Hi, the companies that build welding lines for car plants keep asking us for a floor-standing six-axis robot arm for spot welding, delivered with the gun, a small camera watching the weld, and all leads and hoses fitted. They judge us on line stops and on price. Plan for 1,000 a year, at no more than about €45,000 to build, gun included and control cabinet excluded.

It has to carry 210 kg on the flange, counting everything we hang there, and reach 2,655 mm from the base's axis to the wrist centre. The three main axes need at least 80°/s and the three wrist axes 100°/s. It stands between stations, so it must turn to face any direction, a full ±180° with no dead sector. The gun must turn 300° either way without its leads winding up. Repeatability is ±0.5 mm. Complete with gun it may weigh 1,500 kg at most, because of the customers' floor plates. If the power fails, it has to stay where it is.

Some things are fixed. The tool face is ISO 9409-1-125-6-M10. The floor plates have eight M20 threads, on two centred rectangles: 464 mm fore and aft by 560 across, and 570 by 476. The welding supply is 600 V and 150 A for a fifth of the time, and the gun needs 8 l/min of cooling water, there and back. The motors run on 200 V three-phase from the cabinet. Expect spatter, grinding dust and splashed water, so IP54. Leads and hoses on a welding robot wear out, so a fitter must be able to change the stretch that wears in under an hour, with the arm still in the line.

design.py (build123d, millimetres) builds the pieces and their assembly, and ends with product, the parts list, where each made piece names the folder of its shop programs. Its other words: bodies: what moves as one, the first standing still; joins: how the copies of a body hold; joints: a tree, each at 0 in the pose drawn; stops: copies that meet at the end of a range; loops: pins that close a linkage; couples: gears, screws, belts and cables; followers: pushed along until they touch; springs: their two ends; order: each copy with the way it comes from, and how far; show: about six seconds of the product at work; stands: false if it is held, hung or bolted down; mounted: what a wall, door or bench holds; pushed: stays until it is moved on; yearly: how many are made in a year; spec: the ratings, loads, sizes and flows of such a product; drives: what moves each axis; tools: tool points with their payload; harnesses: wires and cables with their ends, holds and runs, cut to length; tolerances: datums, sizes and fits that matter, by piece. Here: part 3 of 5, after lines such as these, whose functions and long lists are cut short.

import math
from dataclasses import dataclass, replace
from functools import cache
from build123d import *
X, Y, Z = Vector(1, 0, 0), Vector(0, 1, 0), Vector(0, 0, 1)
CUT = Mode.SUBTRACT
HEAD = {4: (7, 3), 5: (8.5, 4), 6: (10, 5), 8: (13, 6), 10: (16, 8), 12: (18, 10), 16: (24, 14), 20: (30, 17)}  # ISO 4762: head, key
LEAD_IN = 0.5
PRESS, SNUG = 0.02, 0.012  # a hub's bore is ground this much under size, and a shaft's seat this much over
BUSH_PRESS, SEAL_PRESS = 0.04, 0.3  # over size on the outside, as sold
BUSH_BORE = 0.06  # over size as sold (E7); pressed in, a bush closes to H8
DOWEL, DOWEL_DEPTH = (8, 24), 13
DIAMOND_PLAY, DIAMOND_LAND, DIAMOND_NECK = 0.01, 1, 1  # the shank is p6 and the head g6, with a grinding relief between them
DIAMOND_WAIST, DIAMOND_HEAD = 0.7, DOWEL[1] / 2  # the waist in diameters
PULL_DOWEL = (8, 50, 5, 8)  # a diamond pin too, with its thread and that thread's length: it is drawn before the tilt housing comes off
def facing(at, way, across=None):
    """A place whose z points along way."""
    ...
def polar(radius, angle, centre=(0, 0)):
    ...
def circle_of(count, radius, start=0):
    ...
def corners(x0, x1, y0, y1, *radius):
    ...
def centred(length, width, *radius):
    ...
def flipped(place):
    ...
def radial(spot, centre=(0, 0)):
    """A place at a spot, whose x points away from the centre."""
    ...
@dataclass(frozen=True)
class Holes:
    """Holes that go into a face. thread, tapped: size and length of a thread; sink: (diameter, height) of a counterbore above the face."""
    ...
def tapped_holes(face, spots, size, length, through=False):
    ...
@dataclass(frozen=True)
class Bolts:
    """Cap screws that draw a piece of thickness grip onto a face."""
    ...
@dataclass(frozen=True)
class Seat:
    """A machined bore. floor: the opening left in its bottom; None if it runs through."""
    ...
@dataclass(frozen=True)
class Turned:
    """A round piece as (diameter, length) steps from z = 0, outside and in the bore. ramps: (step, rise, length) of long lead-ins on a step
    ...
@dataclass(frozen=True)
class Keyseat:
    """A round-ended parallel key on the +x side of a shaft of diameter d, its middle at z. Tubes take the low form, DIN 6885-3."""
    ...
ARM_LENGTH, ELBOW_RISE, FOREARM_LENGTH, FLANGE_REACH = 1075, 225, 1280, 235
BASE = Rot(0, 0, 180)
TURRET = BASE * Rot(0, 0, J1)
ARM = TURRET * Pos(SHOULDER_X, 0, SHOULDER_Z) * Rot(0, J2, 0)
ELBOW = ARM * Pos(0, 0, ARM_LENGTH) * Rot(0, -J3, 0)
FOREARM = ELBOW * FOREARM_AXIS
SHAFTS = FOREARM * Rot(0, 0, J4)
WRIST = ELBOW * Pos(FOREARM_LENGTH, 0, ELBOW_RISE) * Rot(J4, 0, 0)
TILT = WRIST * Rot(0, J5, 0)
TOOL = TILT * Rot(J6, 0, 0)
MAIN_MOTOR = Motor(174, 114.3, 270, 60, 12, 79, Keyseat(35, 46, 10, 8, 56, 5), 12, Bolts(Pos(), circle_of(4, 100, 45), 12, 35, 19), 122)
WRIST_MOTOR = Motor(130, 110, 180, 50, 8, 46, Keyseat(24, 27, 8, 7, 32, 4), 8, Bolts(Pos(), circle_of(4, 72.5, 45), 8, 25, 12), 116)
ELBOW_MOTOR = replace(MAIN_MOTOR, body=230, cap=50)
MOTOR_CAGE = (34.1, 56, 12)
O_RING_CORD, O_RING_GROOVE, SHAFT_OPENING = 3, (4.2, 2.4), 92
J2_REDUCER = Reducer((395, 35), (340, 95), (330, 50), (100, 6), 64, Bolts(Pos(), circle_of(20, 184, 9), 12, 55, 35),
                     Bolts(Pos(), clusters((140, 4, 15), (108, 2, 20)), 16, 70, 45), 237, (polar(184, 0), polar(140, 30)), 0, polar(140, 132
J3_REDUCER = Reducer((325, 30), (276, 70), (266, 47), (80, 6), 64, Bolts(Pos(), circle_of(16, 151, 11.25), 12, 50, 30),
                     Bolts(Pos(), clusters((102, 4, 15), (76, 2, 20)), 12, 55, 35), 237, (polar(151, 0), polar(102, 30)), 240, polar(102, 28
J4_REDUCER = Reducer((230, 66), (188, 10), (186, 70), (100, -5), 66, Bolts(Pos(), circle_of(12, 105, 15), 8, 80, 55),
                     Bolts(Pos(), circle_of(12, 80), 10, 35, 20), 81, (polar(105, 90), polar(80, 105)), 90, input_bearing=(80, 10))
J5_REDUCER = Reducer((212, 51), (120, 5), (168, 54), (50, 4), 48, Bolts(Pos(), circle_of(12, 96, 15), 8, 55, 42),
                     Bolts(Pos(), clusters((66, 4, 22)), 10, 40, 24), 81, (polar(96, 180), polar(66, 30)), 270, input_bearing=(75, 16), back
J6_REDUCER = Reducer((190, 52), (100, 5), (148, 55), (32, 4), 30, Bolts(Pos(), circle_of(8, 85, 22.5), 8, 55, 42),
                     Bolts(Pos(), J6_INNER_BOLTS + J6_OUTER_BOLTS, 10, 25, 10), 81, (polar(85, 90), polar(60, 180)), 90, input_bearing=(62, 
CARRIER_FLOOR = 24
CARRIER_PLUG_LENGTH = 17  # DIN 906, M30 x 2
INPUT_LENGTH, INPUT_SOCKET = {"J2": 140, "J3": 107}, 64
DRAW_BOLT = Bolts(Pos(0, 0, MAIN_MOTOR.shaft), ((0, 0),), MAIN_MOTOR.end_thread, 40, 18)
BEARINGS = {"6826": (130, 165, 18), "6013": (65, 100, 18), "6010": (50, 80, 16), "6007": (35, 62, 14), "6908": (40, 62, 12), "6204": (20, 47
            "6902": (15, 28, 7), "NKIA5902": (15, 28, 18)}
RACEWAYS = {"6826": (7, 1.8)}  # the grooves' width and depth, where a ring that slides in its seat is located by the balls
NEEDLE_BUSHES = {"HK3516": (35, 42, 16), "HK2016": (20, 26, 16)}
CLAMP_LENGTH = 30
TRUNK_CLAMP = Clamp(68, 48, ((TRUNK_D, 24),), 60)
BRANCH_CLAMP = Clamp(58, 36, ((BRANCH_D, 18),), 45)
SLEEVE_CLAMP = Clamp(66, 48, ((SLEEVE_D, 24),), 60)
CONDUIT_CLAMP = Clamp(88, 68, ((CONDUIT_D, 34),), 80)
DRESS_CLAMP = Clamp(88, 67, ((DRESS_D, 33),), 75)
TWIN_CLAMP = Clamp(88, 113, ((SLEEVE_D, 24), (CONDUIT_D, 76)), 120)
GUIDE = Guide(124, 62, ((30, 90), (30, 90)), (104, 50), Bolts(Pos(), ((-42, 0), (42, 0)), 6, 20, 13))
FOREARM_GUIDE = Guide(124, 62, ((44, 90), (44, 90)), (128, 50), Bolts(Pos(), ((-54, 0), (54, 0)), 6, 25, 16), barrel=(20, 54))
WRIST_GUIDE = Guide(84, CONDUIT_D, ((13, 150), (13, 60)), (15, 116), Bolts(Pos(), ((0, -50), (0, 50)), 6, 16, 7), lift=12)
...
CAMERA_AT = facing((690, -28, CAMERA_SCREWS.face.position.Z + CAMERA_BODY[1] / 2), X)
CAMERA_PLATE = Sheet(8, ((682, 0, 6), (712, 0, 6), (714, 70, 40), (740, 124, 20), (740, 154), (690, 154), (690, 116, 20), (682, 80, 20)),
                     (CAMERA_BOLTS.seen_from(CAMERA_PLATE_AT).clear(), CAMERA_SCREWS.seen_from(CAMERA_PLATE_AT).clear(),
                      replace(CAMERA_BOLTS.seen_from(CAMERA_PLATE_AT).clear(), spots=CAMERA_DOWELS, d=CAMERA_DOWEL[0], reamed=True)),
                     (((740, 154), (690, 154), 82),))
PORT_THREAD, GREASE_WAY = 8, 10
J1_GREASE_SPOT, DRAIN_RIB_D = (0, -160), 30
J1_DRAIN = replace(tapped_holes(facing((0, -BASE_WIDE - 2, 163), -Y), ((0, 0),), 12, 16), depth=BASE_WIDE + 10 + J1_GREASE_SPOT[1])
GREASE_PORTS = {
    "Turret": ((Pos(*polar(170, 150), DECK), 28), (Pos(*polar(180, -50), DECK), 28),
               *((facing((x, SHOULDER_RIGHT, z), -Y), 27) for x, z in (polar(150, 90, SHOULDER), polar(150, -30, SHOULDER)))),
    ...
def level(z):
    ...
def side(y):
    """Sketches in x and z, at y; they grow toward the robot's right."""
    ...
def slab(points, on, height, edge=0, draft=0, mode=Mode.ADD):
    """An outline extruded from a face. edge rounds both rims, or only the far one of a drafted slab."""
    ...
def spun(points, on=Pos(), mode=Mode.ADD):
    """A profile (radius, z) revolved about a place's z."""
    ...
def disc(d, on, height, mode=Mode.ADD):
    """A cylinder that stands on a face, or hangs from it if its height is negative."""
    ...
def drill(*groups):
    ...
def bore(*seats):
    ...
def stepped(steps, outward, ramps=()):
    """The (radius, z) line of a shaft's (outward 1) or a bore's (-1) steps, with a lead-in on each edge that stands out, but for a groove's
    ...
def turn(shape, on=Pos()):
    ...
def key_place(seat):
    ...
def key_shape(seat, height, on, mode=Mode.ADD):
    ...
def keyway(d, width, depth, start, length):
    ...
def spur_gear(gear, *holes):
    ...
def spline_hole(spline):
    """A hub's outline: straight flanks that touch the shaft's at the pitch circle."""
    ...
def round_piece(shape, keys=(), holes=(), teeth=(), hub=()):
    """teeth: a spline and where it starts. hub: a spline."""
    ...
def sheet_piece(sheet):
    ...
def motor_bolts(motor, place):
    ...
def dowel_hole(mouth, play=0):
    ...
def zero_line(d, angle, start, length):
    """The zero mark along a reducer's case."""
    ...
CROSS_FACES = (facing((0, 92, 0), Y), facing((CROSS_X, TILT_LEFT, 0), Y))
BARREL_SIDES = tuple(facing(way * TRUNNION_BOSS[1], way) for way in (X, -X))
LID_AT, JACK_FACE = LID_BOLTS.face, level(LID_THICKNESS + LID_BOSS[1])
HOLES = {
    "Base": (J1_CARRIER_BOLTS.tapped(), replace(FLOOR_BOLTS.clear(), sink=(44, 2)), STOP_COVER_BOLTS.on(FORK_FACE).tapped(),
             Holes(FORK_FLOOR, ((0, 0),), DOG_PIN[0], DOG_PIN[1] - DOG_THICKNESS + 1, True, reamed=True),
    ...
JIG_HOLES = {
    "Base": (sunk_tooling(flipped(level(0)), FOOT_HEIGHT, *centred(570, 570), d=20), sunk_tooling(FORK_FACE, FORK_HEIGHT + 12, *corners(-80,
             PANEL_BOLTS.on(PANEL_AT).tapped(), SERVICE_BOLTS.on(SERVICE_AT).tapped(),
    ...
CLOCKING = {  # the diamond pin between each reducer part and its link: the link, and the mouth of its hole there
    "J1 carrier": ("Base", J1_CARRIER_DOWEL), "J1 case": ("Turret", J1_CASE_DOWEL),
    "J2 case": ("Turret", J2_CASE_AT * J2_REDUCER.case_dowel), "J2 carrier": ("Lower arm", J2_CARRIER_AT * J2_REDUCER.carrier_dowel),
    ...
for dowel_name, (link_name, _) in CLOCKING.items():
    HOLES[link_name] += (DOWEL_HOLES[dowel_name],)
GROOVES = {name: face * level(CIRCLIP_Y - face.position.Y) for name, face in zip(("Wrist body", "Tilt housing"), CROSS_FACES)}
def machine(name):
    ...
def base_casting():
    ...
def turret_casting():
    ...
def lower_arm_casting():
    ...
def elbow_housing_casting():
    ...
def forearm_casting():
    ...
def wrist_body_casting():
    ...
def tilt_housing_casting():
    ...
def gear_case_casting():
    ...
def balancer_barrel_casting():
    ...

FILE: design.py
@cache
def balancer_lid_casting():
    r, top = BARREL_D / 2, LID_THICKNESS + LID_BOSS[1]
    with BuildPart() as piece:
        spun(((0, 0), (r, 0), (r - 1, LID_THICKNESS, 14), (LID_BOSS[0] / 2 + 2, LID_THICKNESS, 3), (LID_BOSS[0] / 2, top, 3), (0, top)))
        disc(LID_SPIGOT[0] - 0.1, Pos(), -LID_SPIGOT[1])
        chamfer(piece.edges().group_by(Axis.Z)[0], LEAD_IN)
        spun(((0, -10), (110, -10), (108, 16, 8), (0, 16)), mode=CUT)
    return piece.part


def machined(casting, name):
    with BuildPart() as piece:
        add(casting)
        machine(name)
    return piece.part


def make_base():
    return machined(base_casting(), "Base")


def make_turret():
    return machined(turret_casting(), "Turret")


def make_lower_arm():
    return machined(lower_arm_casting(), "Lower arm")


def make_elbow_housing():
    return machined(elbow_housing_casting(), "Elbow housing")


def make_forearm():
    return machined(forearm_casting(), "Forearm")


def make_wrist_body():
    return machined(wrist_body_casting(), "Wrist body")


def make_tilt_housing():
    return machined(tilt_housing_casting(), "Tilt housing")


def make_gear_case():
    return machined(gear_case_casting(), "Gear case")


def make_balancer_barrel():
    return machined(balancer_barrel_casting(), "Balancer barrel")


def make_balancer_lid():
    return machined(balancer_lid_casting(), "Balancer lid")


# ---------------------------------------------------------------- turned and milled pieces


def make_rod_eye():
    r = EYE_HEIGHT / 2
    with BuildPart() as piece:
        slab(((-r, -EYE_SHANK), (r, -EYE_SHANK), (r, r, r), (-r, r, r)), facing((-EYE_WIDTH / 2, 0, 0), X), EYE_WIDTH)
        machine("Rod eye")
    return piece.part


def make_balancer_rod():
    return round_piece(ROD)


def make_piston():
    return round_piece(PISTON, holes=HOLES["Piston"])


def make_trunnion_pin():
    return round_piece(TRUNNION_PIN, holes=HOLES["Pin"])


def make_crank_pin():
    return round_piece(CRANK_PIN_SHAPE, holes=HOLES["Pin"])


def make_cable_pipe():
    return round_piece(CABLE_PIPE)


def make_pipe_liner():
    with BuildPart() as piece:
        spun((*stepped(PIPE_LINER.outside, 1), (LINER_BORE / 2, PIPE_LINER.length, LINER_BELL), (LINER_BORE / 2, 0, LINER_NOSE)))
    return piece.part


def make_j4_shaft():
    return round_piece(J4_SHAFT, SHAFT_KEYS["J4"], teeth=SPLINE_TEETH["J4 shaft"])


def make_j5_shaft():
    return round_piece(J5_SHAFT, SHAFT_KEYS["J5"], teeth=SPLINE_TEETH["J5 shaft"])


def make_j6_shaft():
    return round_piece(J6_SHAFT, SHAFT_KEYS["J6"], hub=SPLINE_HUBS["J6 shaft"])


def make_cartridge():
    return round_piece(CARTRIDGE)


def make_quill():
    return round_piece(QUILL, QUILL_KEYS, hub=SPLINE_HUBS["Quill"])


def make_stub_shaft():
    return round_piece(STUB, STUB_KEYS, teeth=SPLINE_TEETH["Stub shaft"])


def make_cross_shaft():
    return round_piece(CROSS_SHAFT, CROSS_KEYS, HOLES["Cross shaft"])


def make_tool_flange():
    return round_piece(TOOL_FLANGE, holes=HOLES["Tool flange"] + JIG_HOLES["Tool flange"])


def make_insulating_disc():
    return round_piece(INSULATOR, holes=HOLES["Insulating disc"])


# ---------------------------------------------------------------- gears


def make_centre_gear():
    return spur_gear(CENTRE_GEAR, CENTRE_GEAR_BOLTS.clear())


def make_j1_pinion():
    return spur_gear(J1_PINION)


def make_j4_pinion():
    return spur_gear(PINIONS["J4"])


def make_j4_wheel():
    return spur_gear(WHEELS["J4"])


def make_j5_pinion():
    return spur_gear(PINIONS["J5"])


def make_j5_wheel():
    return spur_gear(WHEELS["J5"])


def make_j6_pinion():
    return spur_gear(PINIONS["J6"])


def make_j6_wheel():
    return spur_gear(WHEELS["J6"])


def make_cross_gear():
    return spur_gear(CROSS_GEAR, PULLER_HOLES)


# ---------------------------------------------------------------- sheet pieces


def make_connector_panel():
    return sheet_piece(CONNECTOR_PANEL)


def make_hand_cover():
    return sheet_piece(HAND_COVER)


def make_stop_dog():
    return sheet_piece(STOP_DOG)


def make_stop_cover():
    return sheet_piece(STOP_COVER)


def make_service_bracket():
    return sheet_piece(SERVICE_BRACKET)


def make_hoop():
    return sheet_piece(HOOP)


def make_guard():
    return sheet_piece(GUARD)


def make_arm_cover():
    return sheet_piece(ARM_COVER)


def make_arm_cap():
    return sheet_piece(ARM_CAP)


def make_dress_plate():
    return sheet_piece(DRESS_PLATE)


def make_gear_cover():
    return sheet_piece(GEAR_COVER)


def make_wrist_box():
    return sheet_piece(WRIST_BOX)


def make_camera_plate():
    return sheet_piece(CAMERA_PLATE)


# ---------------------------------------------------------------- springs


def spring(name):
    d, wire, *_ = SPRINGS[name]
    with BuildPart() as piece:
        spun(corners(d / 2 - wire, d / 2, 0, SPRING_FITTED))
    return piece.part


def make_outer_spring():
    return spring("Outer spring")


def make_middle_spring():
    return spring("Middle spring")


def make_inner_spring():
    return spring("Inner spring")


def make_core_spring():
    return spring("Core spring")


# ---------------------------------------------------------------- bought units


def octagon(size, corner, radius):
    a, b = size / 2, size / 2 - corner
    return tuple((x, y, radius) for x, y in ((a, -b), (a, b), (b, a), (-b, a), (-a, b), (-a, -b), (-b, -a), (b, -a)))


def o_ring_groove(d, on):
    outside = d / 2 + O_RING_CORD
    spun(corners(outside - O_RING_GROOVE[0], outside, 0, O_RING_GROOVE[1]), on, CUT)


def make_motor(motor):
    flange = motor.bolts.grip
    with BuildPart() as piece:
        slab(centred(motor.side, motor.side, motor.side / 8), Pos(), -flange)
        slab(octagon(motor.side - 4, 0.27 * motor.side, 4), Pos(), -motor.body)
        slab(octagon(motor.side, 0.29 * motor.side, 4), level(-motor.body), 70)
        turn(Turned(((motor.pilot - 0.02, 6),)), level(-1))
        disc(28 if motor is WRIST_MOTOR else 42, motor.power_socket, -20)
        o_ring_groove(motor.o_ring, flipped(Pos()))
        disc(motor.key.d + 10.2, level(5), -motor.body, CUT)
        for z in motor.bearings * (motor is WRIST_MOTOR):
            disc(MOTOR_CAGE[1] + 0.1, level(z - 0.1), MOTOR_CAGE[2] + 0.2, CUT)
        disc(motor.side / 2 + 1, level(-29.5), 49 - motor.body, CUT)
        drill(motor_bolts(motor, Pos()).clear())
    return piece.part


def make_encoder(motor):
    with BuildPart() as piece:
        back = flipped(level(-motor.body))
        slab(octagon(motor.side - 8, 0.27 * motor.side, 8), back, 8)
        slab(octagon(motor.side - 22, 0.24 * motor.side, 14), back, motor.cap, edge=7, draft=3)
        disc(20, motor.encoder_socket, -20)
    return piece.part


def rotor_thread(motor):
    return tapped_holes(level(motor.shaft), ((0, 0),), motor.end_thread, 28)


def make_rotor(motor):
    key = motor.key
    with BuildPart() as piece:
        turn(Turned(((key.d + 10, 14), (motor.side / 2, motor.body - 50), (key.d + 10, 30 + motor.shoulder), (key.d, motor.shaft - motor.shoulder))), level(motor.bearings[1]))
        key_shape(key, key.height, key_place(key))
        drill(rotor_thread(motor))
    return piece.part


def make_reducer_case(reducer):
    (d, thickness), (pilot, behind), (carrier, _) = reducer.flange, reducer.pilot, reducer.carrier
    with BuildPart() as piece:
        turn(Turned(((pilot - 0.04, behind), (d, thickness))), level(-behind))
        disc(carrier + 0.2, level(carrier_back(reducer) - 0.1), thickness + behind, CUT)
        disc(reducer.core + 0.2, level(-behind), thickness + behind, CUT)
        spun(corners(pilot / 2 - 1.6, pilot / 2, -3.8, -1), mode=CUT)
        zero_line(d, reducer.mark, 0, thickness)
        drill(reducer.case_bolts.clear(thickness - reducer.case_bolts.grip), dowel_hole(flipped(reducer.case_dowel), 0.02))
    return piece.part


def carrier_back(reducer):
    return 8 - reducer.pilot[1] if reducer.pilot[0] > reducer.carrier[0] + 8 else 6


def backing_hole(reducer):
    height = reducer.spigot[1]
    return replace(tapped_holes(reducer.output * level(height), ((0, 0),), reducer.backing, CARRIER_PLUG_LENGTH + 3), depth=height + CARRIER_FLOOR, blind=False)


def carrier_threads(reducer):
    return [reducer.carrier_bolts.tapped()] + ([backing_hole(reducer)] if reducer.backing else [])


def input_collar(reducer, face=0):
    d, width = reducer.input_bearing
    spun(corners(reducer.core / 2 - 1, d / 2, 0, width), level(face + carrier_back(reducer)))


def make_reducer_carrier(reducer, hollow=False):
    (d, face), (spigot, height), back = reducer.carrier, reducer.spigot, carrier_back(reducer)
    with BuildPart() as piece:
        turn(Turned(((d, face - back),)), level(back))
        if height > 0:
            turn(Turned(((spigot - 0.04, height + 1),)), level(face - 1))
        else:
            bore(Seat(reducer.output, spigot + 0.04, -height))
        disc(reducer.core + 0.2, level(back), face - back - (0 if hollow else CARRIER_FLOOR), CUT)
        if reducer.input_bearing:
            disc(reducer.input_bearing[0] + 0.2, level(back), reducer.input_bearing[1] + 0.1, CUT)
        if reducer.outlet:
            drill(Holes(reducer.output, (reducer.outlet,), GREASE_WAY, face - back))
        drill(*carrier_threads(reducer), dowel_hole(flipped(reducer.carrier_dowel), 0.02))
    return piece.part


def make_main_input(reducer, length):
    """The input gear, which is drawn onto the motor's shaft; z counts from the motor's flange."""
    start, key = MAIN_MOTOR.shaft - INPUT_SOCKET, MAIN_MOTOR.key
    with BuildPart() as piece:
        turn(Turned(((reducer.core, length),)), level(start))
        bore(Seat(flipped(level(start)), key.d, INPUT_SOCKET))
        keyway(key.d, key.width, 3.3, start, INPUT_SOCKET)
        drill(DRAW_BOLT.clear(length))
    return piece.part


def make_j4_input():
    with BuildPart() as piece:
        turn(Turned(((J4_REDUCER.core, 68),), ((SPLINES["J4"].bore, 68),)), level(-8))
        input_collar(J4_REDUCER)
        slab(spline_hole(SPLINES["J4"]), level(-8), SPLINES["J4"].length + 6, mode=CUT)
    return piece.part


def make_mitre_input(reducer, mitre, face):
    """An input shaft that carries a mitre gear; z counts from the gear's apex, and the case's face is at face."""
    _, _, _, d, front, back, _, (width, depth) = mitre
    key = Keyseat(d, (front + back) / 2, width, depth + 1.7, back - front - 4, 2)
    with BuildPart() as piece:
        turn(Turned(((d, back - front), (reducer.core, face + reducer.carrier[1] - CARRIER_FLOOR - 0.2 - back))), level(front))
        input_collar(reducer, face)
        key_shape(key, key.height, key_place(key))
    return piece.part


def make_j1_case():
    with BuildPart() as piece:
        turn(J1_CASE, level(J1_CASE_Z))
        o_ring_groove(J1_O_RINGS["case"], flipped(level(J1_FACE)))
        zero_line(J1_CASE.outside[0][0], J1_MARK, J1_CASE_Z, 20)
        drill(J1_CASE_BOLTS.tapped(18), dowel_hole(flipped(J1_CASE_DOWEL), 0.02))
    return piece.part


def make_j1_carrier():
    with BuildPart() as piece:
        turn(Turned(((J1_CARRIER_D - 0.04, J1_CARRIER_TOP - J1_SEAT),), ((114, J1_INPUT_Z - J1_SEAT - 0.1), (134.2, J1_CARRIER_TOP - J1_INPUT_Z + 0.1))), level(J1_SEAT))
        o_ring_groove(J1_O_RINGS["carrier"], level(J1_SEAT))
        drill(J1_CARRIER_BOLTS.clear(16), dowel_hole(flipped(J1_CARRIER_DOWEL), 0.02), Holes(level(J1_CARRIER_TOP), (J1_GREASE_SPOT,), GREASE_WAY, J1_CARRIER_TOP - J1_SEAT))
    return piece.part


def make_j1_input():
    with BuildPart() as piece:
        turn(J1_INPUT, level(J1_INPUT_Z))
        drill(CENTRE_GEAR_BOLTS.on(level(J1_GEAR_Z)).tapped(12))
    return piece.part


def make_mitre(mitre):
    """A straight mitre gear with its apex at the origin and a tooth on +x."""
    module, teeth, width, d, front, back, hub, way = mitre
    cone, bore = module * teeth / math.sqrt(2), (d - PRESS) / 2

    def spot(along, rise, aside=0):
        """Along the pitch cone, with the rise and the width that the tooth has at its heel."""
        k = along / cone
        return (along + rise * k) / math.sqrt(2), aside * k, (along - rise * k) / math.sqrt(2)

    toe, heel = spot(cone - width, -1.6 * module), spot(cone, -2.2 * module)
    gap = [(rise * module, half * module) for rise, half in ((-1.25, 0.45), (0, 0.83), (1.2, 1.45))]
    gap += [(rise, -half) for rise, half in reversed(gap)]
    with BuildPart() as piece:
        spun(((bore, front), (max(toe[0], d / 2 + 1), front), spot(cone - width, module)[::2], spot(cone, module)[::2], heel[::2],
              (hub / 2 + 3, heel[2]), (hub / 2 + 3, back - 2), (hub / 2 - 1, back), (bore, back)))
        space = Solid.make_loft([Wire.make_polygon([spot(along, *p) for p in gap]) for along in (cone - width - 4, cone + 1)])
        with PolarLocations(0, teeth, 180 / teeth):
            add(space, mode=CUT)
        keyway(d, *way, 0, back)
    return piece.part


def make_bearing(name, layer):
    """The inner ring (0), the cage with its balls (1) or the outer ring (2)."""
    d, outside, width = BEARINGS[name]
    step = (outside - d) / 6
    play, sunk = (0.02, 0.4) if layer == 1 else (0, 0)
    with BuildPart() as piece:
        spun(corners(d / 2 + layer * step + play, d / 2 + (layer + 1) * step - play, sunk, width - sunk, 0.3))
        if name in RACEWAYS:
            groove, depth = RACEWAYS[name]
            land = (width - groove) / 2 + play
            spun(corners(d / 2 + step - depth + play, d / 2 + 2 * step + depth - play, land, width - land), mode=Mode.ADD if layer == 1 else CUT)
    return piece.part


def make_ring(d, outside, length):
    with BuildPart() as piece:
        spun(corners(d / 2, outside / 2, 0, length, 0.4))
    return piece.part


def make_bush(d, outside, length):
    return make_ring(d + BUSH_BORE, outside + BUSH_PRESS, length)


def make_trunnion_bush():
    with BuildPart() as piece:
        add(make_bush(*TRUNNION_BUSH))
        spun(corners(PIN_D / 2 + 1, BUSH_FLANGE[0] / 2, 0, BUSH_FLANGE[1]))
    return piece.part


def make_needle_bush(d, outside, length):
    return make_ring(d + 0.04, outside + BUSH_PRESS, length)


def make_screw_sleeve():
    return round_piece(SCREW_SLEEVE)


def make_lock_washer():
    d, outside, teeth = LOCK_WASHER
    with BuildPart() as piece:
        slab([polar(outside / 2 - k % 2, 180 * k / teeth) for k in range(2 * teeth)], Pos(), EARTH_BOLT.grip)
        disc(d, Pos(), EARTH_BOLT.grip, CUT)
    return piece.part


def make_circlip(clip):
    band, lug, thickness, r = clip.band, clip.lug, clip.thickness, clip.groove[0] / 2
    eyes = tuple(polar(r - lug / 2 - 0.2, angle) for angle in (-24, 24))
    with BuildPart() as piece:
        spun(corners(r - band, r, 0, thickness))
        slab(((0, 0), polar(2 * r, -24), polar(2 * r, 24)), Pos(), thickness, mode=CUT)
        for spot in eyes:
            disc(lug, Pos(*spot), thickness)
        drill(Holes(level(thickness), eyes, 2.5, thickness))
    return piece.part


def make_grommet():
    def rim(by):
        return centred(ARM_WINDOW[0] + 2 * by, ARM_WINDOW[1] + 2 * by, ARM_WINDOW[2] + by)

    with BuildPart() as piece:
        slab(rim(GROMMET_LIP), Pos(), GROMMET_WALL, edge=1)
        slab(rim(0), Pos(), -ARM_WALL)
        slab(rim(GROMMET_BEAD), level(-ARM_WALL), -GROMMET_WALL)
        slab(rim(-GROMMET_WALL), level(GROMMET_WALL), -ARM_WALL - 2 * GROMMET_WALL, mode=CUT)
    return piece.part


def make_lip_seal(d, outside, width):
    r, rim = d / 2, (outside + SEAL_PRESS) / 2
    with BuildPart() as piece:
        spun(((r, 1), (r + 1.5, 0.5), (r + 2, width - 2), (rim - 1.5, width - 2), (rim - 1.5, 0), (rim, 0), (rim, width), (r + 0.5, width)))
    return piece.part


def make_o_ring(d, cord):
    with BuildPart() as piece:
        Torus((d + cord) / 2, cord / 2)
    return piece.part


def make_key(width, height, length):
    with BuildPart() as piece:
        slab(centred(length, width, width / 2), Pos(), height)
    return piece.part


def make_screw(size, length):
    head, key = HEAD[size]
    with BuildPart() as piece:
        spun(((0, -length), (size / 2 - 0.6, -length), (size / 2, 0.6 - length), (size / 2, 0), (head / 2, 0), (head / 2, 0.9 * size), (head / 2 - 0.1 * size, size), (0, size)))
        slab(circle_of(6, key / math.sqrt(3)), level(size), -0.55 * size, mode=CUT)
    return piece.part


def make_dowel(d, length):
    with BuildPart() as piece:
        turn(Turned(((d, length),)))
    return piece.part


def pulling_thread(size, length):
    return tapped_holes(flipped(Pos()), ((0, 0),), size, length)


def make_pull_dowel(d, length, *thread):
    return round_piece(Turned(((d + SNUG, length),)), holes=[pulling_thread(*thread)])  # m6


def make_diamond_pin(d, length, head, *thread):
    """The head is ground away to two lands, on +y and -y. thread: in the shank's end, to draw it by."""
    x, y = DIAMOND_LAND / 2, math.sqrt((d - DIAMOND_PLAY) ** 2 - DIAMOND_LAND ** 2) / 2
    relief = ((DIAMOND_WAIST * d / 2, 0), (x, -y), (x, -d), (d, -d), (d, d), (x, d), (x, y))
    with BuildPart() as piece:
        turn(Turned(((d + PRESS, length - head - DIAMOND_NECK), (d - DIAMOND_NECK, DIAMOND_NECK), (d - DIAMOND_PLAY, head))))
        for angle in (0, 180):
            slab(relief, Rot(0, 0, angle) * level(length - head), head, mode=CUT)
        if thread:
            drill(pulling_thread(*thread))
    return piece.part


def make_nipple():
    r = PORT_THREAD / 2
    with BuildPart() as piece:
        spun(((0, -7), (r, -7), (r, 4), (2.4, 7), (2.4, 9), (3.3, 11), (2, 14), (0, 14)))
        slab(circle_of(6, 6.4), Pos(), 5)
    return piece.part


def make_plug(size, length=0, key=0):
    length, key = length or size, key or size / 2
    with BuildPart() as piece:
        turn(Turned(((size, length),)), level(-length))
        slab(circle_of(6, key / math.sqrt(3)), Pos(), -length / 2, mode=CUT)
    return piece.part


def make_breather():
    with BuildPart() as piece:
        turn(Turned(((JACK_THREAD, JACK_THREAD + 1),)), level(-JACK_THREAD))
        slab(circle_of(6, BREATHER_HEAD[0] / math.sqrt(3)), Pos(), BREATHER_HEAD[1])
        disc(JACK_THREAD / 2, Pos(), -JACK_THREAD, CUT)
    return piece.part


def make_buffer():
    with BuildPart() as piece:
        slab(centred(*BUFFER[:2], 6), Pos(), BUFFER[2], edge=2)
        drill(BUFFER_BOLTS.clear(BUFFER[2] - BUFFER_BOLTS.grip))
    return piece.part


def make_clamp(clamp):
    across = facing((-CLAMP_LENGTH / 2, 0, 0), X)
    with BuildPart() as piece:
        slab(centred(CLAMP_LENGTH, clamp.width, 7), Pos(), clamp.height)
        for d, height in clamp.bores:
            spun(((0, 0), (d / 2 + 2, 0), (d / 2, 3), (d / 2, CLAMP_LENGTH - 3), (d / 2 + 2, CLAMP_LENGTH), (0, CLAMP_LENGTH)), across * Pos(0, height), CUT)
        drill(clamp.bolts().clear())
    return piece.part


def make_guide(guide):
    inner, outer = guide.bore / 2, guide.d / 2

    def mouth(way, length, radius):
        sweep = math.asin(length / radius)
        corner = radius * math.tan(sweep / 2)
        lip, back = inner + (length - corner) * math.tan(sweep), [(outer, way * length, 3)]
        if guide.barrel:
            band, r = guide.barrel
            back = [(lip + 3, way * length), (r, way * (band + length) / 2, 30), (r, way * band), (outer, way * band, 3)]
        return (inner, way * corner, 0.95 * radius), (lip, way * length), *back

    with BuildPart() as piece:
        slab(centred(*guide.foot, 5), Pos(), guide.bolts.grip)
        slab(centred(min(guide.mouths[1][0], CLAMP_LENGTH), 46, 4), Pos(), guide.height - inner - 2)
        spun((*mouth(-1, *guide.mouths[0]), *mouth(1, *guide.mouths[1])[::-1]), facing((0, 0, guide.height), X))
        drill(guide.bolts.clear())
    return piece.part


def make_trumpet():
    with BuildPart() as piece:
        spun(TRUMPET)
    return piece.part


def make_coupling():
    length, width, height = COUPLING
    with BuildPart() as piece:
        slab(corners(-width / 2, width / 2, 0, height, 6), facing((-length / 2, 0, 0), X), length, edge=2)
        slab(centred(length - 20, width + 28, 5), Pos(), COUPLING_BOLTS.grip)
        drill(COUPLING_BOLTS.clear())
    return piece.part


def make_socket(socket):
    with BuildPart() as piece:
        slab(centred(socket.width, socket.span + 10, 4), Pos(), socket.bolts.grip)
        slab(centred(socket.width, socket.span - 10, 5), Pos(), socket.height)
        slab(socket.window(1), Pos(), -(socket.shell or 8))
        if socket.shell:
            disc(30, socket.back, -22)
            slab(circle_of(6, 19, 30), socket.back, -12)
        for y in (20 - socket.span / 2, socket.span / 2 - 20):
            disc(7, facing((-socket.width / 2 - 5, y, socket.height - 9), X), socket.width + 10)
        slab(socket.window(), level(socket.height), -14, mode=CUT)
        drill(socket.bolts.clear())
    return piece.part


def make_battery_box():
    width, height, depth = BATTERY_BOX
    with BuildPart() as piece:
        slab(centred(width + 28, height + 10, 5), Pos(), BATTERY_BOLTS.grip)
        slab(centred(width, height, 8), level(-depth / 2), depth, edge=3)
        drill(BATTERY_BOLTS.clear())
    return piece.part

def make_hose_coupling():
    with BuildPart() as piece:
        spun(((4, -34), (6.5, -34), (6.5, -18), (8, -16), (8, 0), (13, 0), (13, 14), (18, 14, 2), (18, 40, 4), (4, 40)))
        slab(circle_of(6, 17), Pos(), 10)
        disc(8, Pos(), 10, CUT)
    return piece.part


def make_bulkhead_nut():
    with BuildPart() as piece:
        slab(circle_of(6, 24 / math.sqrt(3)), Pos(), 8)
        disc(16, Pos(), 8, CUT)
    return piece.part


SWIVEL_THREADS = GUN_BOLTS.on(Pos(GUN_X, 0, 0)).seen_from(facing((0, 0, 0), X)).tapped()
STATOR_THREADS = TORQUE_BOLTS.on(COVER_AT).seen_from(facing((0, 0, 0), X)).tapped()


def make_swivel_rotor():
    (d, length), (collar, _) = SCREW_SLEEVE.outside
    with BuildPart() as piece:
        turn(SWIVEL_ROTOR, level(SWIVEL_Z - SWIVEL_SKIRT[1]))
        disc(SWIVEL_SKIRT[0], level(SWIVEL_Z), -SWIVEL_SKIRT[1], CUT)
        turn(Turned(((SWIVEL_SPIGOT[0] - 0.06, SWIVEL_SPIGOT[1] + 1),)), level(SWIVEL_Z - SWIVEL_SPIGOT[1]))
        drill(Holes(level(SWIVEL_Z + length + 1), SWIVEL_BOLTS.spots, d + 0.5, length + 1, sink=(collar + 1, SWIVEL_ROTOR.length)), SWIVEL_THREADS,
              Holes(flipped(level(SWIVEL_Z)), SWIVEL_DOWEL_SPOT, FLANGE_DOWEL[0], 12))
    return piece.part


def make_swivel_stator():
    (inner, outer, half, start, end), (angle, reach, d) = JUNCTION, SWIVEL_ELBOW
    (drum, first), (neck, second), hole = *SWIVEL_STATOR, SWIVEL_ROTOR.outside[0][0] / 2 + 0.1
    with BuildPart() as piece:
        spun(((hole, 0), (drum / 2, 0, 8), (drum / 2, first, 4), (neck / 2, first, 2), (neck / 2, first + second, 4), (hole, first + second)), level(SWIVEL_Z - SWIVEL_SKIRT[1]))
        slab(corners(inner, COVER_AT.position.Y, -28, 28), level(SWIVEL_Z + 5), 30)
        slab(corners(inner, outer, -half, half, 22), level(start), end - start, edge=3)
        slab(centred(WELD_SOCKET.width, WELD_SOCKET.span + 10, 4), Pos(JUNCTION_SOCKET[0], 0, start), -WELD_SOCKET.bolts.grip)
        slab(centred(WELD_SOCKET.width, WELD_SOCKET.span - 10, 5), Pos(JUNCTION_SOCKET[0], 0, start), -JUNCTION_SOCKET[1])
        disc(d, Rot(0, 0, angle) * facing((inner, 0, SWIVEL_Z + 28), X), reach - inner)
        spun(((0, -d / 2 - 3), (d / 2 + 2, -d / 2 - 3, 6), (d / 2 + 2, 34), (d / 2 - 3, 34), (d / 2 - 3, 50, 3), (0, 50)), Pos(*polar(reach, angle), SWIVEL_Z + 28))
        drill(STATOR_THREADS)
    return piece.part


def make_gun_frame():
    with BuildPart() as piece:
        slab(GUN_PLATE, GUN_BOLTS.face, GUN_BOLTS.grip)
        slab(GUN_BODY, side(GUN_HALF), 2 * GUN_HALF)
        slab(GUN_ARM, side(20), 40)
        for way in (1, -1):
            slab(corners(150, 330, -70, 25, 20), side(way * GUN_HALF), way * 6, mode=CUT)
            for spot in corners(360, 410, -60, 30):
                disc(18, side(way * GUN_HALF) * Pos(*spot), -way * 8)
        turn(Turned((CAP_SOCKET, (CAP[0], 12))), facing((GUN_TIP + CAP[1] - CAP_SOCKET[1], 0, ELECTRODE_Z), X))
        slab(GUN_WINDOW, GUN_BOLTS.face, GUN_BOLTS.grip, mode=CUT)
        drill(GUN_BOLTS.clear(), CAMERA_BOLTS.tapped(), Holes(CAMERA_BOLTS.face, CAMERA_DOWELS, CAMERA_DOWEL[0], 10))
    return piece.part


def make_gun_transformer():
    with BuildPart() as piece:
        slab(TRANSFORMER, side(GUN_HALF + 4), 2 * GUN_HALF + 8, edge=5)
        for x in TRANSFORMER_SEAMS:
            for way in (1, -1):
                slab(corners(x - 2, x + 2, -270, -90), side(way * (GUN_HALF + 4)), way * 2, mode=CUT)
        slab(TERMINAL_BOX, side(GUN_HALF - 6) * Pos(6, 0), 2 * GUN_HALF - 12, edge=4)
    return piece.part


def make_gun_actuator():
    axis = facing((0, 0, ELECTRODE_Z), X)
    with BuildPart() as piece:
        slab(octagon(80, 12, 3), axis * level(160), 250)
        slab(corners(-46, 46, -40, 52, 8), axis * level(400), 22)
        slab(corners(-24, 24, 0, 54, 6), axis * level(230), 120)
        disc(56, axis * level(420), 60)
        disc(36.2, axis * level(480), -230, CUT)
    return piece.part


def make_gun_ram():
    end = GUN_TIP - GUN_OPENING - CAP[1]
    axis = facing((0, 0, ELECTRODE_Z), X)
    with BuildPart() as piece:
        spun(((0, 300), (18, 300), (18, end - 50), (CAP[0] / 2, end - 35), (CAP[0] / 2, end), (0, end)), axis)
        disc(CAP_SOCKET[0], axis * level(end), CAP_SOCKET[1])
    return piece.part


def make_electrode_cap():
    with BuildPart() as piece:
        spun(((0, 0), (CAP[0] / 2, 0, 5), (CAP[0] / 2, CAP[1]), (0, CAP[1])))
        disc(CAP_SOCKET[0], level(CAP[1]), -CAP_SOCKET[1], CUT)
    return piece.part


def make_camera():
    (length, width), (d, reach) = CAMERA_BODY, CAMERA_LENS
    with BuildPart() as piece:
        slab(octagon(width, 10, 3), CAMERA_AT, length, edge=2)
        spun(((0, 0), (20, 0), (20, 14), (d / 2, 18), (d / 2, reach), (23, reach), (20, reach - 8), (0, reach - 6)), CAMERA_AT * level(length))
        drill(CAMERA_SCREWS.tapped())
    return piece.part


# ---------------------------------------------------------------- where the copies stand: (body, place)

J2_CASE, J2_CARRIER, J3_CASE, J3_CARRIER = TURRET * J2_CASE_AT, ARM * J2_CARRIER_AT, ELBOW * J3_CASE_AT, ARM * J3_CARRIER_AT
J4_CASE, J4_CARRIER, J5_CASE, J5_CARRIER = FOREARM * J4_CASE_AT, WRIST * J4_CARRIER_AT, WRIST * J5_CASE_AT, TILT * J5_CARRIER_AT
J6_CASE, J6_CARRIER = TILT * J6_CASE_AT, TOOL * J6_CASE_AT
WRIST_AXIS, PANEL, SERVICE = WRIST * facing((0, 0, 0), X), BASE * PANEL_AT, BASE * SERVICE_AT
EYE = BALANCER * level(ROD_OUT)
MOTORS = {"J1": TURRET * J1_MOTOR_AT, "J2": TURRET * J2_MOTOR_AT, "J3": ELBOW * J3_MOTOR_AT, **{j: ELBOW * at for j, at in WRIST_MOTOR_AT.items()}}
ROTORS = {"J1": TURRET * J1_ROTOR_AT, "J2": MOTORS["J2"], "J3": MOTORS["J3"], **WRIST_ROTOR_AT}
WRIST_AXES = ("J4", "J5", "J6")
MOTOR_SIZES = {"Main": (MAIN_MOTOR, ("J1", "J2")), "Elbow": (ELBOW_MOTOR, ("J3",)), "Wrist": (WRIST_MOTOR, WRIST_AXES)}
MOTOR_OF = {j: motor for motor, axes in MOTOR_SIZES.values() for j in axes}
MOTOR_BODY = {j: "turret" if j in ("J1", "J2") else "upper arm" for j in MOTORS}
PINION_OF = {"J1": J1_PINION, **PINIONS}
PINION_END = {j: ROTORS[j] * level(MOTOR_OF[j].shoulder + gear.blank.length) for j, gear in PINION_OF.items()}
CROSS_BODIES = ("first cross shaft", "second cross shaft")

CLAMPS = {  # kind, body, place
    **{name: (clamp, "base", BASE * at) for name, (clamp, at) in BASE_CLAMPS.items()},
    **{name: (clamp, "turret", TURRET * at) for name, (clamp, at) in TURRET_CLAMPS.items()},
    **{name: (TWIN_CLAMP, "turret", TURRET * GUARD_AT * at) for name, at in GUARD_CLAMPS.items()},
    **{name: (clamp, "lower arm", ARM * at) for name, (clamp, at) in ARM_CLAMPS.items()},
    **{name: (clamp, "upper arm", ELBOW * at) for name, (clamp, at) in ELBOW_CLAMPS.items()},
    "wrist box": (DRESS_CLAMP, "tilt", TILT * COVER_AT * WRIST_CLAMP_AT),
}
GUIDES = {"arm guide": (GUIDE, "lower arm", ARM * DRESS_PLATE_AT * ARM_GUIDE_AT), "forearm guide": (FOREARM_GUIDE, "upper arm", FOREARM * FOREARM_GUIDE_AT),
          "wrist guide": (WRIST_GUIDE, "wrist", WRIST * WRIST_LUG)}
CLAMP_BOLTS = {"arm low": SLEEVE_CLAMP.bolts(ARM_COVER.thickness), "arm high": SLEEVE_CLAMP.bolts(ARM_COVER.thickness), "wrist box": WRIST_CLAMP_BOLTS}
BEARING_SEATS = {  # outer ring's body, inner ring's body, place
    "6826": [("turret", "centre gear", TURRET * level(J1_INPUT_Z + J1_INPUT.length - BEARINGS["6826"][2]))],
    "6013": [("tilt", "wrist", WRIST * flipped(CROSS_FACES[0]))],
    "6010": [("upper arm", "J4 shaft", SHAFTS * level(SHAFT_BEARING_Z))],
    "6007": [("J4 shaft", "J5 shaft", SHAFTS * level(WHEEL_Z["J4"]))],
    "6004": [("J5 shaft", "J6 shaft", SHAFTS * level(WHEEL_Z["J5"]))],
    "6908": [("wrist", "J5 shaft", WRIST_AXIS * level(x)) for x in (QUILL_X, QUILL_BEARING_X)],
    "6902": [("J5 shaft", "J6 shaft", WRIST_AXIS * level(STUB_BEARING_X[0]))],
    "NKIA5902": [("J5 shaft", "J6 shaft", WRIST_AXIS * level(STUB_BEARING_X[1]))],
    "6204": [(housing, shaft, at * level(y)) for housing, shaft, at in zip(("wrist", "tilt"), CROSS_BODIES, CROSS_AT) for y in CROSS_BEARING_Y],
}
# The wrist is coupled: the J5 train also turns with J4, and the J6 train with J4 and J5. Each such share of a shaft's turn
# is counted from its housing to the cage of one of its bearings, and the rest from that cage to the shaft.
RUNNING_CAGES = {("J5", 0): "J5 rotor with J4", ("J6", 0): "J6 rotor with J4", ("J6", 1): "J6 rotor with J5",
                 ("6902", 0): "J6 shaft with J5", ("6204", 0): "cross shaft with J5"}
KEYED = [  # body, shaft, its place, its keys
    *((f"{j} shaft", f"{j} shaft-1", SHAFTS * level(SHAFT_Z[j]), SHAFT_KEYS[j]) for j in WRIST_AXES),
    ("J5 shaft", "Quill-1", WRIST_AXIS * level(QUILL_X), QUILL_KEYS), ("J6 shaft", "Stub shaft-1", WRIST_AXIS * level(STUB_X), STUB_KEYS),
    *((body, f"Cross shaft-{k + 1}", CROSS_AT[k] * level(CROSS_Y), CROSS_KEYS) for k, body in enumerate(CROSS_BODIES)),
]
CASES = {"J2": (J2_REDUCER, "turret", J2_CASE), "J3": (J3_REDUCER, "upper arm", J3_CASE), "J4": (J4_REDUCER, "upper arm", J4_CASE),
         "J5": (J5_REDUCER, "wrist", J5_CASE), "J6": (J6_REDUCER, "tilt", J6_CASE)}
CARRIERS = {"J2": ("lower arm", J2_CARRIER), "J3": ("lower arm", J3_CARRIER), "J4": ("wrist", J4_CARRIER), "J5": ("tilt", J5_CARRIER), "J6": ("tool", J6_CARRIER)}
BUFFERS = [*(("turret", TURRET * at) for at in J2_BUFFERS), *(("upper arm", ELBOW * at) for at in J3_BUFFERS)]
PIN_PAIRS = (("upper arm", FOREARM * level(ROOT_FACE - 12), ROOT_DOWELS), ("tilt", TILT * CASE_AT * level(-14), CASE_DOWELS))
MITRES_AT = WRIST * facing((0, 0, 0), -X)

FASTENINGS = {
    "J1 carrier": ("base", J1_CARRIER_BOLTS.on(BASE)),
    "J1 case": ("turret", J1_CASE_BOLTS.on(TURRET)),
    "centre gear": ("centre gear", CENTRE_GEAR_BOLTS.on(TURRET * level(J1_GEAR_Z))),
    **{f"{j} case": (body, reducer.case_bolts.on(at)) for j, (reducer, body, at) in CASES.items()},
    **{f"{j} carrier": (body, CASES[j][0].carrier_bolts.on(at)) for j, (body, at) in CARRIERS.items()},
    **{f"{j} motor": (MOTOR_BODY[j], motor_bolts(MOTOR_OF[j], at)) for j, at in MOTORS.items()},
    **{f"{j} pinion": (f"{j} rotor", Bolts(at, ((0, 0),), MOTOR_OF[j].end_thread, PINION_SCREW[j], END_WASHERS[MOTOR_OF[j].end_thread][2])) for j, at in PINION_END.items()},
    **{f"{j} input": (f"{j} rotor", DRAW_BOLT.on(ROTORS[j])) for j in INPUT_LENGTH},
    "stop cover": ("base", STOP_COVER_BOLTS.on(BASE * FORK_FACE)),
    "panel": ("base", PANEL_BOLTS.on(PANEL)),
    "battery box": ("base", BATTERY_BOLTS.on(PANEL * BATTERY_AT)),
    **{f"{name} socket": ("base", SOCKET.bolts.on(PANEL * at)) for name, at in PANEL_SOCKETS.items()},
    "weld socket": ("base", WELD_SOCKET.bolts.on(SERVICE * WELD_SOCKET_AT)),
    "earth": ("base", EARTH_BOLT.on(BASE * EARTH_AT)),
    "screen earth": ("base", EARTH_BOLT.on(BASE * SCREEN_EARTH_AT)),
    "arm earth": ("lower arm", EARTH_BOLT.on(ARM * ARM_EARTH_AT)),
    **{f"hand cover {k}": ("base", HAND_COVER_BOLTS.on(BASE * at)) for k, at in enumerate(HAND_HOLES, 1)},
    "service bracket": ("base", SERVICE_BOLTS.on(SERVICE)),
    "hoop": ("base", HOOP_BOLTS.on(BASE * HOOP_AT)),
    "guard": ("turret", GUARD_BOLTS.on(TURRET * GUARD_AT)),
    "lid": ("balancer", LID_BOLTS.on(BALANCER)),
    **{f"trunnion {k + 1}": ("turret", PIN_BOLTS.on(TURRET * face)) for k, face in enumerate(TRUNNION_FACES)},
    "crank pin": ("lower arm", PIN_BOLTS.on(ARM * CRANK_FACE)),
    "dress plate": ("lower arm", DRESS_PLATE_BOLTS.on(ARM * DRESS_PLATE_AT)),
    **{f"dress {half}": ("lower arm", COUPLING_BOLTS.on(ARM * DRESS_PLATE_AT * at)) for half, at in COUPLING_AT.items()},
    "retainer": ("upper arm", RETAINER_BOLTS.on(FOREARM)),
    "forearm": ("upper arm", ROOT_BOLTS.on(FOREARM)),
    "gear case": ("tilt", CASE_BOLTS.on(TILT * CASE_AT)),
    **{f"cross gear {k}": (body, CROSS_BOLT.on(at)) for k, (body, at) in enumerate(zip(CROSS_BODIES, CROSS_AT), 1)},
    "gear cover": ("tilt", COVER_BOLTS.on(TILT * COVER_AT)),
    "torque arm": ("tilt", TORQUE_BOLTS.on(TILT * COVER_AT)),
    "swivel": ("tool", SWIVEL_BOLTS.on(TOOL_AXIS)),
    "gun": ("tool", GUN_BOLTS.on(GUN)),
    "camera plate": ("tool", CAMERA_BOLTS.on(GUN)),
    "camera": ("tool", CAMERA_SCREWS.on(GUN)),
    **{f"buffer {k}": (body, BUFFER_BOLTS.on(at)) for k, (body, at) in enumerate(BUFFERS, 1)},
    **{name: (body, CLAMP_BOLTS.get(name, clamp.bolts()).on(at)) for name, (clamp, body, at) in CLAMPS.items()},
    **{name: (body, CLAMP_BOLTS.get(name, guide.bolts).on(at)) for name, (guide, body, at) in GUIDES.items()},
}

COPIES = {
    "Base": [("base", BASE)],
    "Cable pipe": [("base", BASE * level(PIPE_Z))],
    "Connector panel": [("base", PANEL)],
    "Socket": [("base", PANEL * at) for at in PANEL_SOCKETS.values()],
    "Weld socket": [("base", SERVICE * WELD_SOCKET_AT)],
    "Battery box": [("base", PANEL * BATTERY_AT)],
    "Service bracket": [("base", SERVICE)],
    "Hose coupling": [("base", SERVICE * SERVICE_FACE * Pos(*spot)) for spot in HOSE_PORTS.spots],
    "Bulkhead nut": [("base", SERVICE * SERVICE_FACE * flipped(Pos(*spot, -SERVICE_BRACKET.thickness))) for spot in HOSE_PORTS.spots],
    "Hoop": [("base", BASE * HOOP_AT)],
    "Hand cover": [("base", BASE * at) for at in HAND_HOLES],
    "Stop dog": [("stop dog", BASE * DOG_AT)],
    "Stop pin": [("base", BASE * flipped(FORK_FLOOR * level(DOG_THICKNESS)))],
    "Stop cover": [("base", BASE * FORK_FACE)],
    "Drain plug": [("base", BASE * J1_DRAIN.face)],
    "Pipe liner": [("base", BASE * level(PIPE_Z))],
    "J1 reducer carrier": [("base", BASE)],
    "J1 reducer case": [("turret", TURRET)],
    "J1 reducer input": [("centre gear", TURRET)],
    "J1 carrier O-ring": [("base", BASE * level(J1_SEAT + O_RING_GROOVE[1] / 2))],
    "J1 case O-ring": [("turret", TURRET * level(J1_FACE - O_RING_GROOVE[1] / 2))],
    "Centre gear": [("centre gear", TURRET * level(J1_GEAR_Z))],
    "Turret": [("turret", TURRET)],
    "Pipe seal": [("turret", TURRET * PIPE_SEAL_FACE * level(-PIPE_SEAL[2]))],
    "Guard": [("turret", TURRET * GUARD_AT)],
    "Buffer": BUFFERS,
    **{f"{size} {part}": [(MOTOR_BODY[j], MOTORS[j]) for j in axes] for size, (_, axes) in MOTOR_SIZES.items() for part in ("motor", "encoder")},
    **{f"{size} rotor": [(f"{j} rotor", ROTORS[j]) for j in axes] for size, (_, axes) in MOTOR_SIZES.items()},
    **{f"{size} motor O-ring": [(MOTOR_BODY[j], MOTORS[j] * level(-O_RING_GROOVE[1] / 2)) for j in axes] for size, (_, axes) in MOTOR_SIZES.items()},
    **{f"{j} pinion": [(f"{j} rotor", ROTORS[j] * level(MOTOR_OF[j].shoulder))] for j in PINION_OF},
    "Washer 12": [("J1 rotor", PINION_END["J1"])],
    "Washer 8": [*((f"{j} rotor", PINION_END[j]) for j in WRIST_AXES), *((body, at * CROSS_BOLT.face) for body, at in zip(CROSS_BODIES, CROSS_AT))],
    "Washer 6": [("upper arm", FOREARM * RETAINER_BOLTS.face * Pos(*spot)) for spot in RETAINER_BOLTS.spots],
    "Earth lock washer": [("base", BASE * EARTH_AT), ("lower arm", ARM * ARM_EARTH_AT), ("base", BASE * SCREEN_EARTH_AT)],
    **{f"{j} reducer case": [(body, at)] for j, (_, body, at) in CASES.items()},
    **{f"{j} O-ring": [(body, at * level(-2.4))] for j, (_, body, at) in CASES.items()},
    **{f"{j} reducer carrier": [copy] for j, copy in CARRIERS.items()},
    **{f"{j} reducer input": [(f"{j} rotor", ROTORS[j])] for j in INPUT_LENGTH},
    "J4 reducer input": [("J4 shaft", SHAFTS * J4_CASE_AT)],
    "J5 reducer input": [("J5 input", J5_INPUT_AT)],
    "J6 reducer input": [("J6 input", J6_INPUT_AT)],
    "Lower arm": [("lower arm", ARM)],
    "Grommet": [("lower arm", ARM * at) for at in GROMMET_AT],
    "Arm cover": [("lower arm", ARM * ARM_COVER_AT)],
    "Arm cap": [("lower arm", ARM * ARM_COVER_AT)],
    "Dress plate": [("lower arm", ARM * DRESS_PLATE_AT)],
    **{f"Dress {half}": [("lower arm", ARM * DRESS_PLATE_AT * at)] for half, at in COUPLING_AT.items()},
    "Crank pin": [("lower arm", ARM * flipped(CRANK_FACE * level(PIN_CAP[1])))],
    "Trunnion pin": [("turret", TURRET * flipped(face * level(PIN_CAP[1]))) for face in TRUNNION_FACES],
    "Balancer barrel": [("balancer", BALANCER)],
    "Balancer lid": [("balancer", BALANCER * LID_AT)],
    "Trunnion bush": [("balancer", BALANCER * flipped(face * level(BUSH_FLANGE[1]))) for face in BARREL_SIDES],
    "Rod bush": [("balancer", BALANCER * flipped(level(NOSE_END)))],
    "Breather": [("balancer", BALANCER * LID_AT * JACK_FACE)],
    **{name: [("balancer", at)] for name, at in SPRING_AT.items()},
    "Balancer rod": [("rod", BALANCER * level(PISTON_Z))],
    "Piston": [("rod", BALANCER * level(PISTON_Z))],
    "Wear band": [("rod", BALANCER * level(PISTON_Z + (PISTON_RIM - WEAR_BAND[2]) / 2))],
    "Rod eye": [("rod", EYE)],
    "Eye bush": [("rod", EYE * facing((-EYE_WIDTH / 2, 0, 0), X))],
    "Elbow housing": [("upper arm", ELBOW)],
    "Forearm": [("upper arm", FOREARM)],
    "Dowel": [(body, at * Pos(*first)) for body, at, (first, _) in PIN_PAIRS],
    "Diamond pin": [(body, at * radial(second, first)) for body, at, (first, second) in PIN_PAIRS],
    **{f"{j} shaft": [(f"{j} shaft", SHAFTS * level(SHAFT_Z[j]))] for j in WRIST_AXES},
    **{f"{j} wheel": [(f"{j} shaft", SHAFTS * level(WHEEL_Z[j] - WHEELS[j].rim_z))] for j in WRIST_AXES},
    **{f"{j} wheel circlip": [(f"{j} shaft", SHAFTS * level(WHEEL_Z[j] - clip.thickness))] for j, clip in WHEEL_CLIPS.items()},
    **{f"Needle bush {name}": [(f"{j} shaft", SHAFTS * flipped(level(SHAFT_Z[j] + tube.length)))] for name, j, tube in zip(NEEDLE_BUSHES, WRIST_AXES, (J4_SHAFT, J5_SHAFT))},
    "J4 seal": [("upper arm", FOREARM * flipped(J4_SEAL_FACE))],
    "Wrist body": [("wrist", WRIST)],

    "Cartridge": [("wrist", WRIST_AXIS * level(CARTRIDGE_X))],
    "Quill": [("J5 shaft", WRIST_AXIS * level(QUILL_X))],
    "Stub shaft": [("J6 shaft", WRIST_AXIS * level(STUB_X))],
    "Large mitre gear": [("J5 shaft", MITRES_AT), ("J5 input", J5_INPUT_AT)],
    "Small mitre gear": [("J6 shaft", MITRES_AT), *zip(CROSS_BODIES, CROSS_AT), ("J6 input", J6_INPUT_AT)],
    "Shim 40": [("J5 shaft", MITRES_AT * level(LARGE_MITRE[5]))],
    "Shim 15": [(body, at * level(SMALL_MITRE[5])) for body, at in (("J6 shaft", MITRES_AT), *zip(CROSS_BODIES, CROSS_AT))],
    "Wrist seal": [("wrist", WRIST * GROOVES["Wrist body"] * level(CIRCLIP_GROOVE[1]))],
    "Cross shaft": [(body, at * level(CROSS_Y)) for body, at in zip(CROSS_BODIES, CROSS_AT)],
    "Circlip": [("wrist", WRIST * GROOVES["Wrist body"]), ("tilt", TILT * GROOVES["Tilt housing"])],
    "Cross gear": [(body, at * flipped(level(CROSS_GEAR_Y))) for body, at in zip(CROSS_BODIES, CROSS_AT)],
    "Tilt housing": [("tilt", TILT)],
    "Gear case": [("tilt", TILT * CASE_AT)],
    "Cross seal": [("tilt", TILT * CASE_AT * COLLAR_SEAT.face * level(-CROSS_SEAL[2]))],
    "Gear cover": [("tilt", TILT * COVER_AT)],
    "Wrist box": [("tilt", TILT * WRIST_BOX_AT)],
    "Trumpet": [("wrist", WRIST * WRIST_LUG * facing((-WRIST_GUIDE.mouths[0][0], 0, WRIST_GUIDE.height), -X))],
    "Tool flange": [("tool", TOOL_AXIS * level(FLANGE_Z))],
    "Flange dowel": [("tool", TOOL_AXIS * Pos(*FLANGE_DOWEL_SPOT[0], FLANGE_REACH - 10)), ("tool", TOOL_AXIS * flipped(Pos(*SWIVEL_DOWEL_SPOT[0], SWIVEL_Z + 10)))],
    "Insulating disc": [("tool", TOOL_AXIS * level(SWIVEL_Z - INSULATOR.length))],
    "Insulating sleeve": [("tool", TOOL_AXIS * head * level(-WASHER[2] - SCREW_SLEEVE.length)) for head in SWIVEL_BOLTS.heads()],
    "Swivel rotor": [("tool", TOOL_AXIS)],
    "Swivel stator": [("tilt", TILT * facing((0, 0, 0), X))],
    **{f"Gun {part}": [("tool", GUN)] for part in ("frame", "transformer", "actuator")},
    "Gun ram": [("electrode", GUN)],
    "Electrode cap": [("tool", GUN * facing((GUN_TIP, 0, ELECTRODE_Z), X)), ("electrode", GUN * facing((GUN_TIP - GUN_OPENING, 0, ELECTRODE_Z), -X))],
    "Camera plate": [("tool", GUN * CAMERA_PLATE_AT)],
    "Camera dowel": [("tool", GUN * CAMERA_BOLTS.face * Pos(*CAMERA_DOWELS[0], -CAMERA_DOWEL[1] / 2))],
    "Camera diamond pin": [("tool", GUN * CAMERA_BOLTS.face * level(-CAMERA_DOWEL[1] / 2) * radial(*CAMERA_DOWELS[::-1]))],
    "Camera": [("tool", GUN)],
}


def enlist(piece, body, place):
    """Adds a copy, and gives its name."""
    COPIES.setdefault(piece, []).append((body, place))
    return f"{piece}-{len(COPIES[piece])}"


CLAMP_KINDS = {TRUNK_CLAMP: "Trunk clamp", BRANCH_CLAMP: "Branch clamp", SLEEVE_CLAMP: "Sleeve clamp", DRESS_CLAMP: "Dress clamp",
               CONDUIT_CLAMP: "Conduit clamp", TWIN_CLAMP: "Twin clamp"}
CLAMP = {name: enlist(CLAMP_KINDS[clamp], body, at) for name, (clamp, body, at) in CLAMPS.items()}
GUIDE_COPY = {name: enlist("Conduit guide" if guide is GUIDE else name.capitalize(), body, at) for name, (guide, body, at) in GUIDES.items()}
# Links and dress pack sweep close past the inlets of J4 to J6, so these are plugged flush too, and take a nipple only for greasing.
NIPPLES = {"Turret": (0, 2), "Elbow housing": (0,), "Forearm": (0,)}
PORT_COPIES = {name: {enlist("Grease nipple" if k in NIPPLES.get(name, ()) else "Grease plug", body, link * face): link * face
                      for body, link in COPIES[name] for k, (face, _) in enumerate(ports)} for name, ports in GREASE_PORTS.items()}
BACKING_PLUGS = {j: enlist(piece, CARRIERS[j][0], CARRIERS[j][1] * backing_hole(CASES[j][0]).face) for j, piece in (("J5", "Carrier plug"), ("J6", "Drain plug"))}
RINGS = {name: [(enlist(f"Outer ring {name}", housing, at), enlist(f"Inner ring {name}", shaft, at), enlist(f"Ball cage {name}", RUNNING_CAGES.get((name, k), housing), at))
                for k, (housing, shaft, at) in enumerate(seats)] for name, seats in BEARING_SEATS.items()}
MOTOR_CAGES = {j: [enlist("Wrist motor ball cage", RUNNING_CAGES.get((j, k), "upper arm"), MOTORS[j] * level(z)) for k, z in enumerate(WRIST_MOTOR.bearings)] for j in WRIST_AXES}
KEYS = {shaft: [enlist(f"Key {seat.width}x{seat.height}x{seat.length}", body, at * key_place(seat)) for seat in seats] for body, shaft, at, seats in KEYED}
DOWELS = {name: enlist(piece, body, at * mouth * level(DOWEL[1] / 2 - length)) for name, (link, mouth) in CLOCKING.items() for body, at in COPIES[link]
          for piece, length in [("Pull dowel", PULL_DOWEL[1]) if name == "J5 carrier" else ("Diamond pin", DOWEL[1])]}
WASHERS = {name: [enlist("Washer 10", FASTENINGS[name][0], head * level(-WASHER[2])) for head in FASTENINGS[name][1].heads()] for name in ("forearm", "swivel")}
SCREWS = {name: [enlist(f"Screw M{bolts.size}x{bolts.length}", body, head) for head in bolts.heads()] for name, (body, bolts) in FASTENINGS.items()}


def placed(name, piece):
    return [place * piece for _, place in COPIES[name]]


if __name__ == "__main__":
    assembly = Compound(children=[
        *placed("Base", make_base()),  # Base
        *placed("Cable pipe", make_cable_pipe()),  # Cable pipe
        *placed("Connector panel", make_connector_panel()),  # Connector panel
        *placed("Socket", make_socket(SOCKET)),  # Socket
        *placed("Weld socket", make_socket(WELD_SOCKET)),  # Weld socket
        *placed("Battery box", make_battery_box()),  # Battery box
        *placed("Service bracket", make_service_bracket()),  # Service bracket
        *placed("Hose coupling", make_hose_coupling()),  # Hose coupling
        *placed("Bulkhead nut", make_bulkhead_nut()),  # Bulkhead nut
        *placed("Hoop", make_hoop()),  # Hoop
        *placed("Hand cover", make_hand_cover()),  # Hand cover
        *placed("Stop dog", make_stop_dog()),  # Stop dog
        *placed("Stop pin", make_pull_dowel(*DOG_PIN)),  # Stop pin
        *placed("Stop cover", make_stop_cover()),  # Stop cover
        *placed("Drain plug", make_plug(J1_DRAIN.thread)),  # Drain plug
        *placed("Pipe liner", make_pipe_liner()),  # Pipe liner
        *placed("J1 reducer carrier", make_j1_carrier()),  # J1 reducer carrier
        *placed("J1 reducer case", make_j1_case()),  # J1 reducer case
        *placed("J1 reducer input", make_j1_input()),  # J1 reducer input
        *placed("J1 carrier O-ring", make_o_ring(J1_O_RINGS["carrier"], O_RING_CORD)),  # J1 carrier O-ring
        *placed("J1 case O-ring", make_o_ring(J1_O_RINGS["case"], O_RING_CORD)),  # J1 case O-ring
        *placed("Centre gear", make_centre_gear()),  # Centre gear
        *placed("Turret", make_turret()),  # Turret
        *placed("Pipe seal", make_lip_seal(*PIPE_SEAL)),  # Pipe seal
        *placed("Guard", make_guard()),  # Guard
        *placed("Buffer", make_buffer()),  # Buffer
        *placed("Grease nipple", make_nipple()),  # Grease nipple
        *placed("Grease plug", make_plug(PORT_THREAD)),  # Grease plug
        *placed("Main motor", make_motor(MAIN_MOTOR)),  # Main motor
        *placed("Main encoder", make_encoder(MAIN_MOTOR)),  # Main encoder
        *placed("Elbow motor", make_motor(ELBOW_MOTOR)),  # Elbow motor
        *placed("Elbow encoder", make_encoder(ELBOW_MOTOR)),  # Elbow encoder
        *placed("Elbow rotor", make_rotor(ELBOW_MOTOR)),  # Elbow rotor
        *placed("Elbow motor O-ring", make_o_ring(ELBOW_MOTOR.o_ring, O_RING_CORD)),  # Elbow motor O-ring
        *placed("Wrist motor", make_motor(WRIST_MOTOR)),  # Wrist motor
        *placed("Wrist encoder", make_encoder(WRIST_MOTOR)),  # Wrist encoder
        *placed("Main rotor", make_rotor(MAIN_MOTOR)),  # Main rotor
        *placed("Wrist rotor", make_rotor(WRIST_MOTOR)),  # Wrist rotor
        *placed("Wrist motor ball cage", make_ring(*MOTOR_CAGE)),  # Wrist motor ball cage
        *placed("Main motor O-ring", make_o_ring(MAIN_MOTOR.o_ring, O_RING_CORD)),  # Main motor O-ring
        *placed("Wrist motor O-ring", make_o_ring(WRIST_MOTOR.o_ring, O_RING_CORD)),  # Wrist motor O-ring
        *placed("J1 pinion", make_j1_pinion()),  # J1 pinion
        *placed("J4 pinion", make_j4_pinion()),  # J4 pinion
        *placed("J5 pinion", make_j5_pinion()),  # J5 pinion
        *placed("J6 pinion", make_j6_pinion()),  # J6 pinion
        *placed("Washer 12", make_ring(*END_WASHERS[12])),  # Washer 12
        *placed("Washer 10", make_ring(*WASHER)),  # Washer 10
        *placed("Washer 8", make_ring(*END_WASHERS[8])),  # Washer 8
        *placed("Washer 6", make_ring(*END_WASHERS[6])),  # Washer 6
        *placed("Earth lock washer", make_lock_washer()),  # Earth lock washer
        *placed("J2 reducer case", make_reducer_case(J2_REDUCER)),  # J2 reducer case
        *placed("J3 reducer case", make_reducer_case(J3_REDUCER)),  # J3 reducer case
        *placed("J4 reducer case", make_reducer_case(J4_REDUCER)),  # J4 reducer case
        *placed("J5 reducer case", make_reducer_case(J5_REDUCER)),  # J5 reducer case
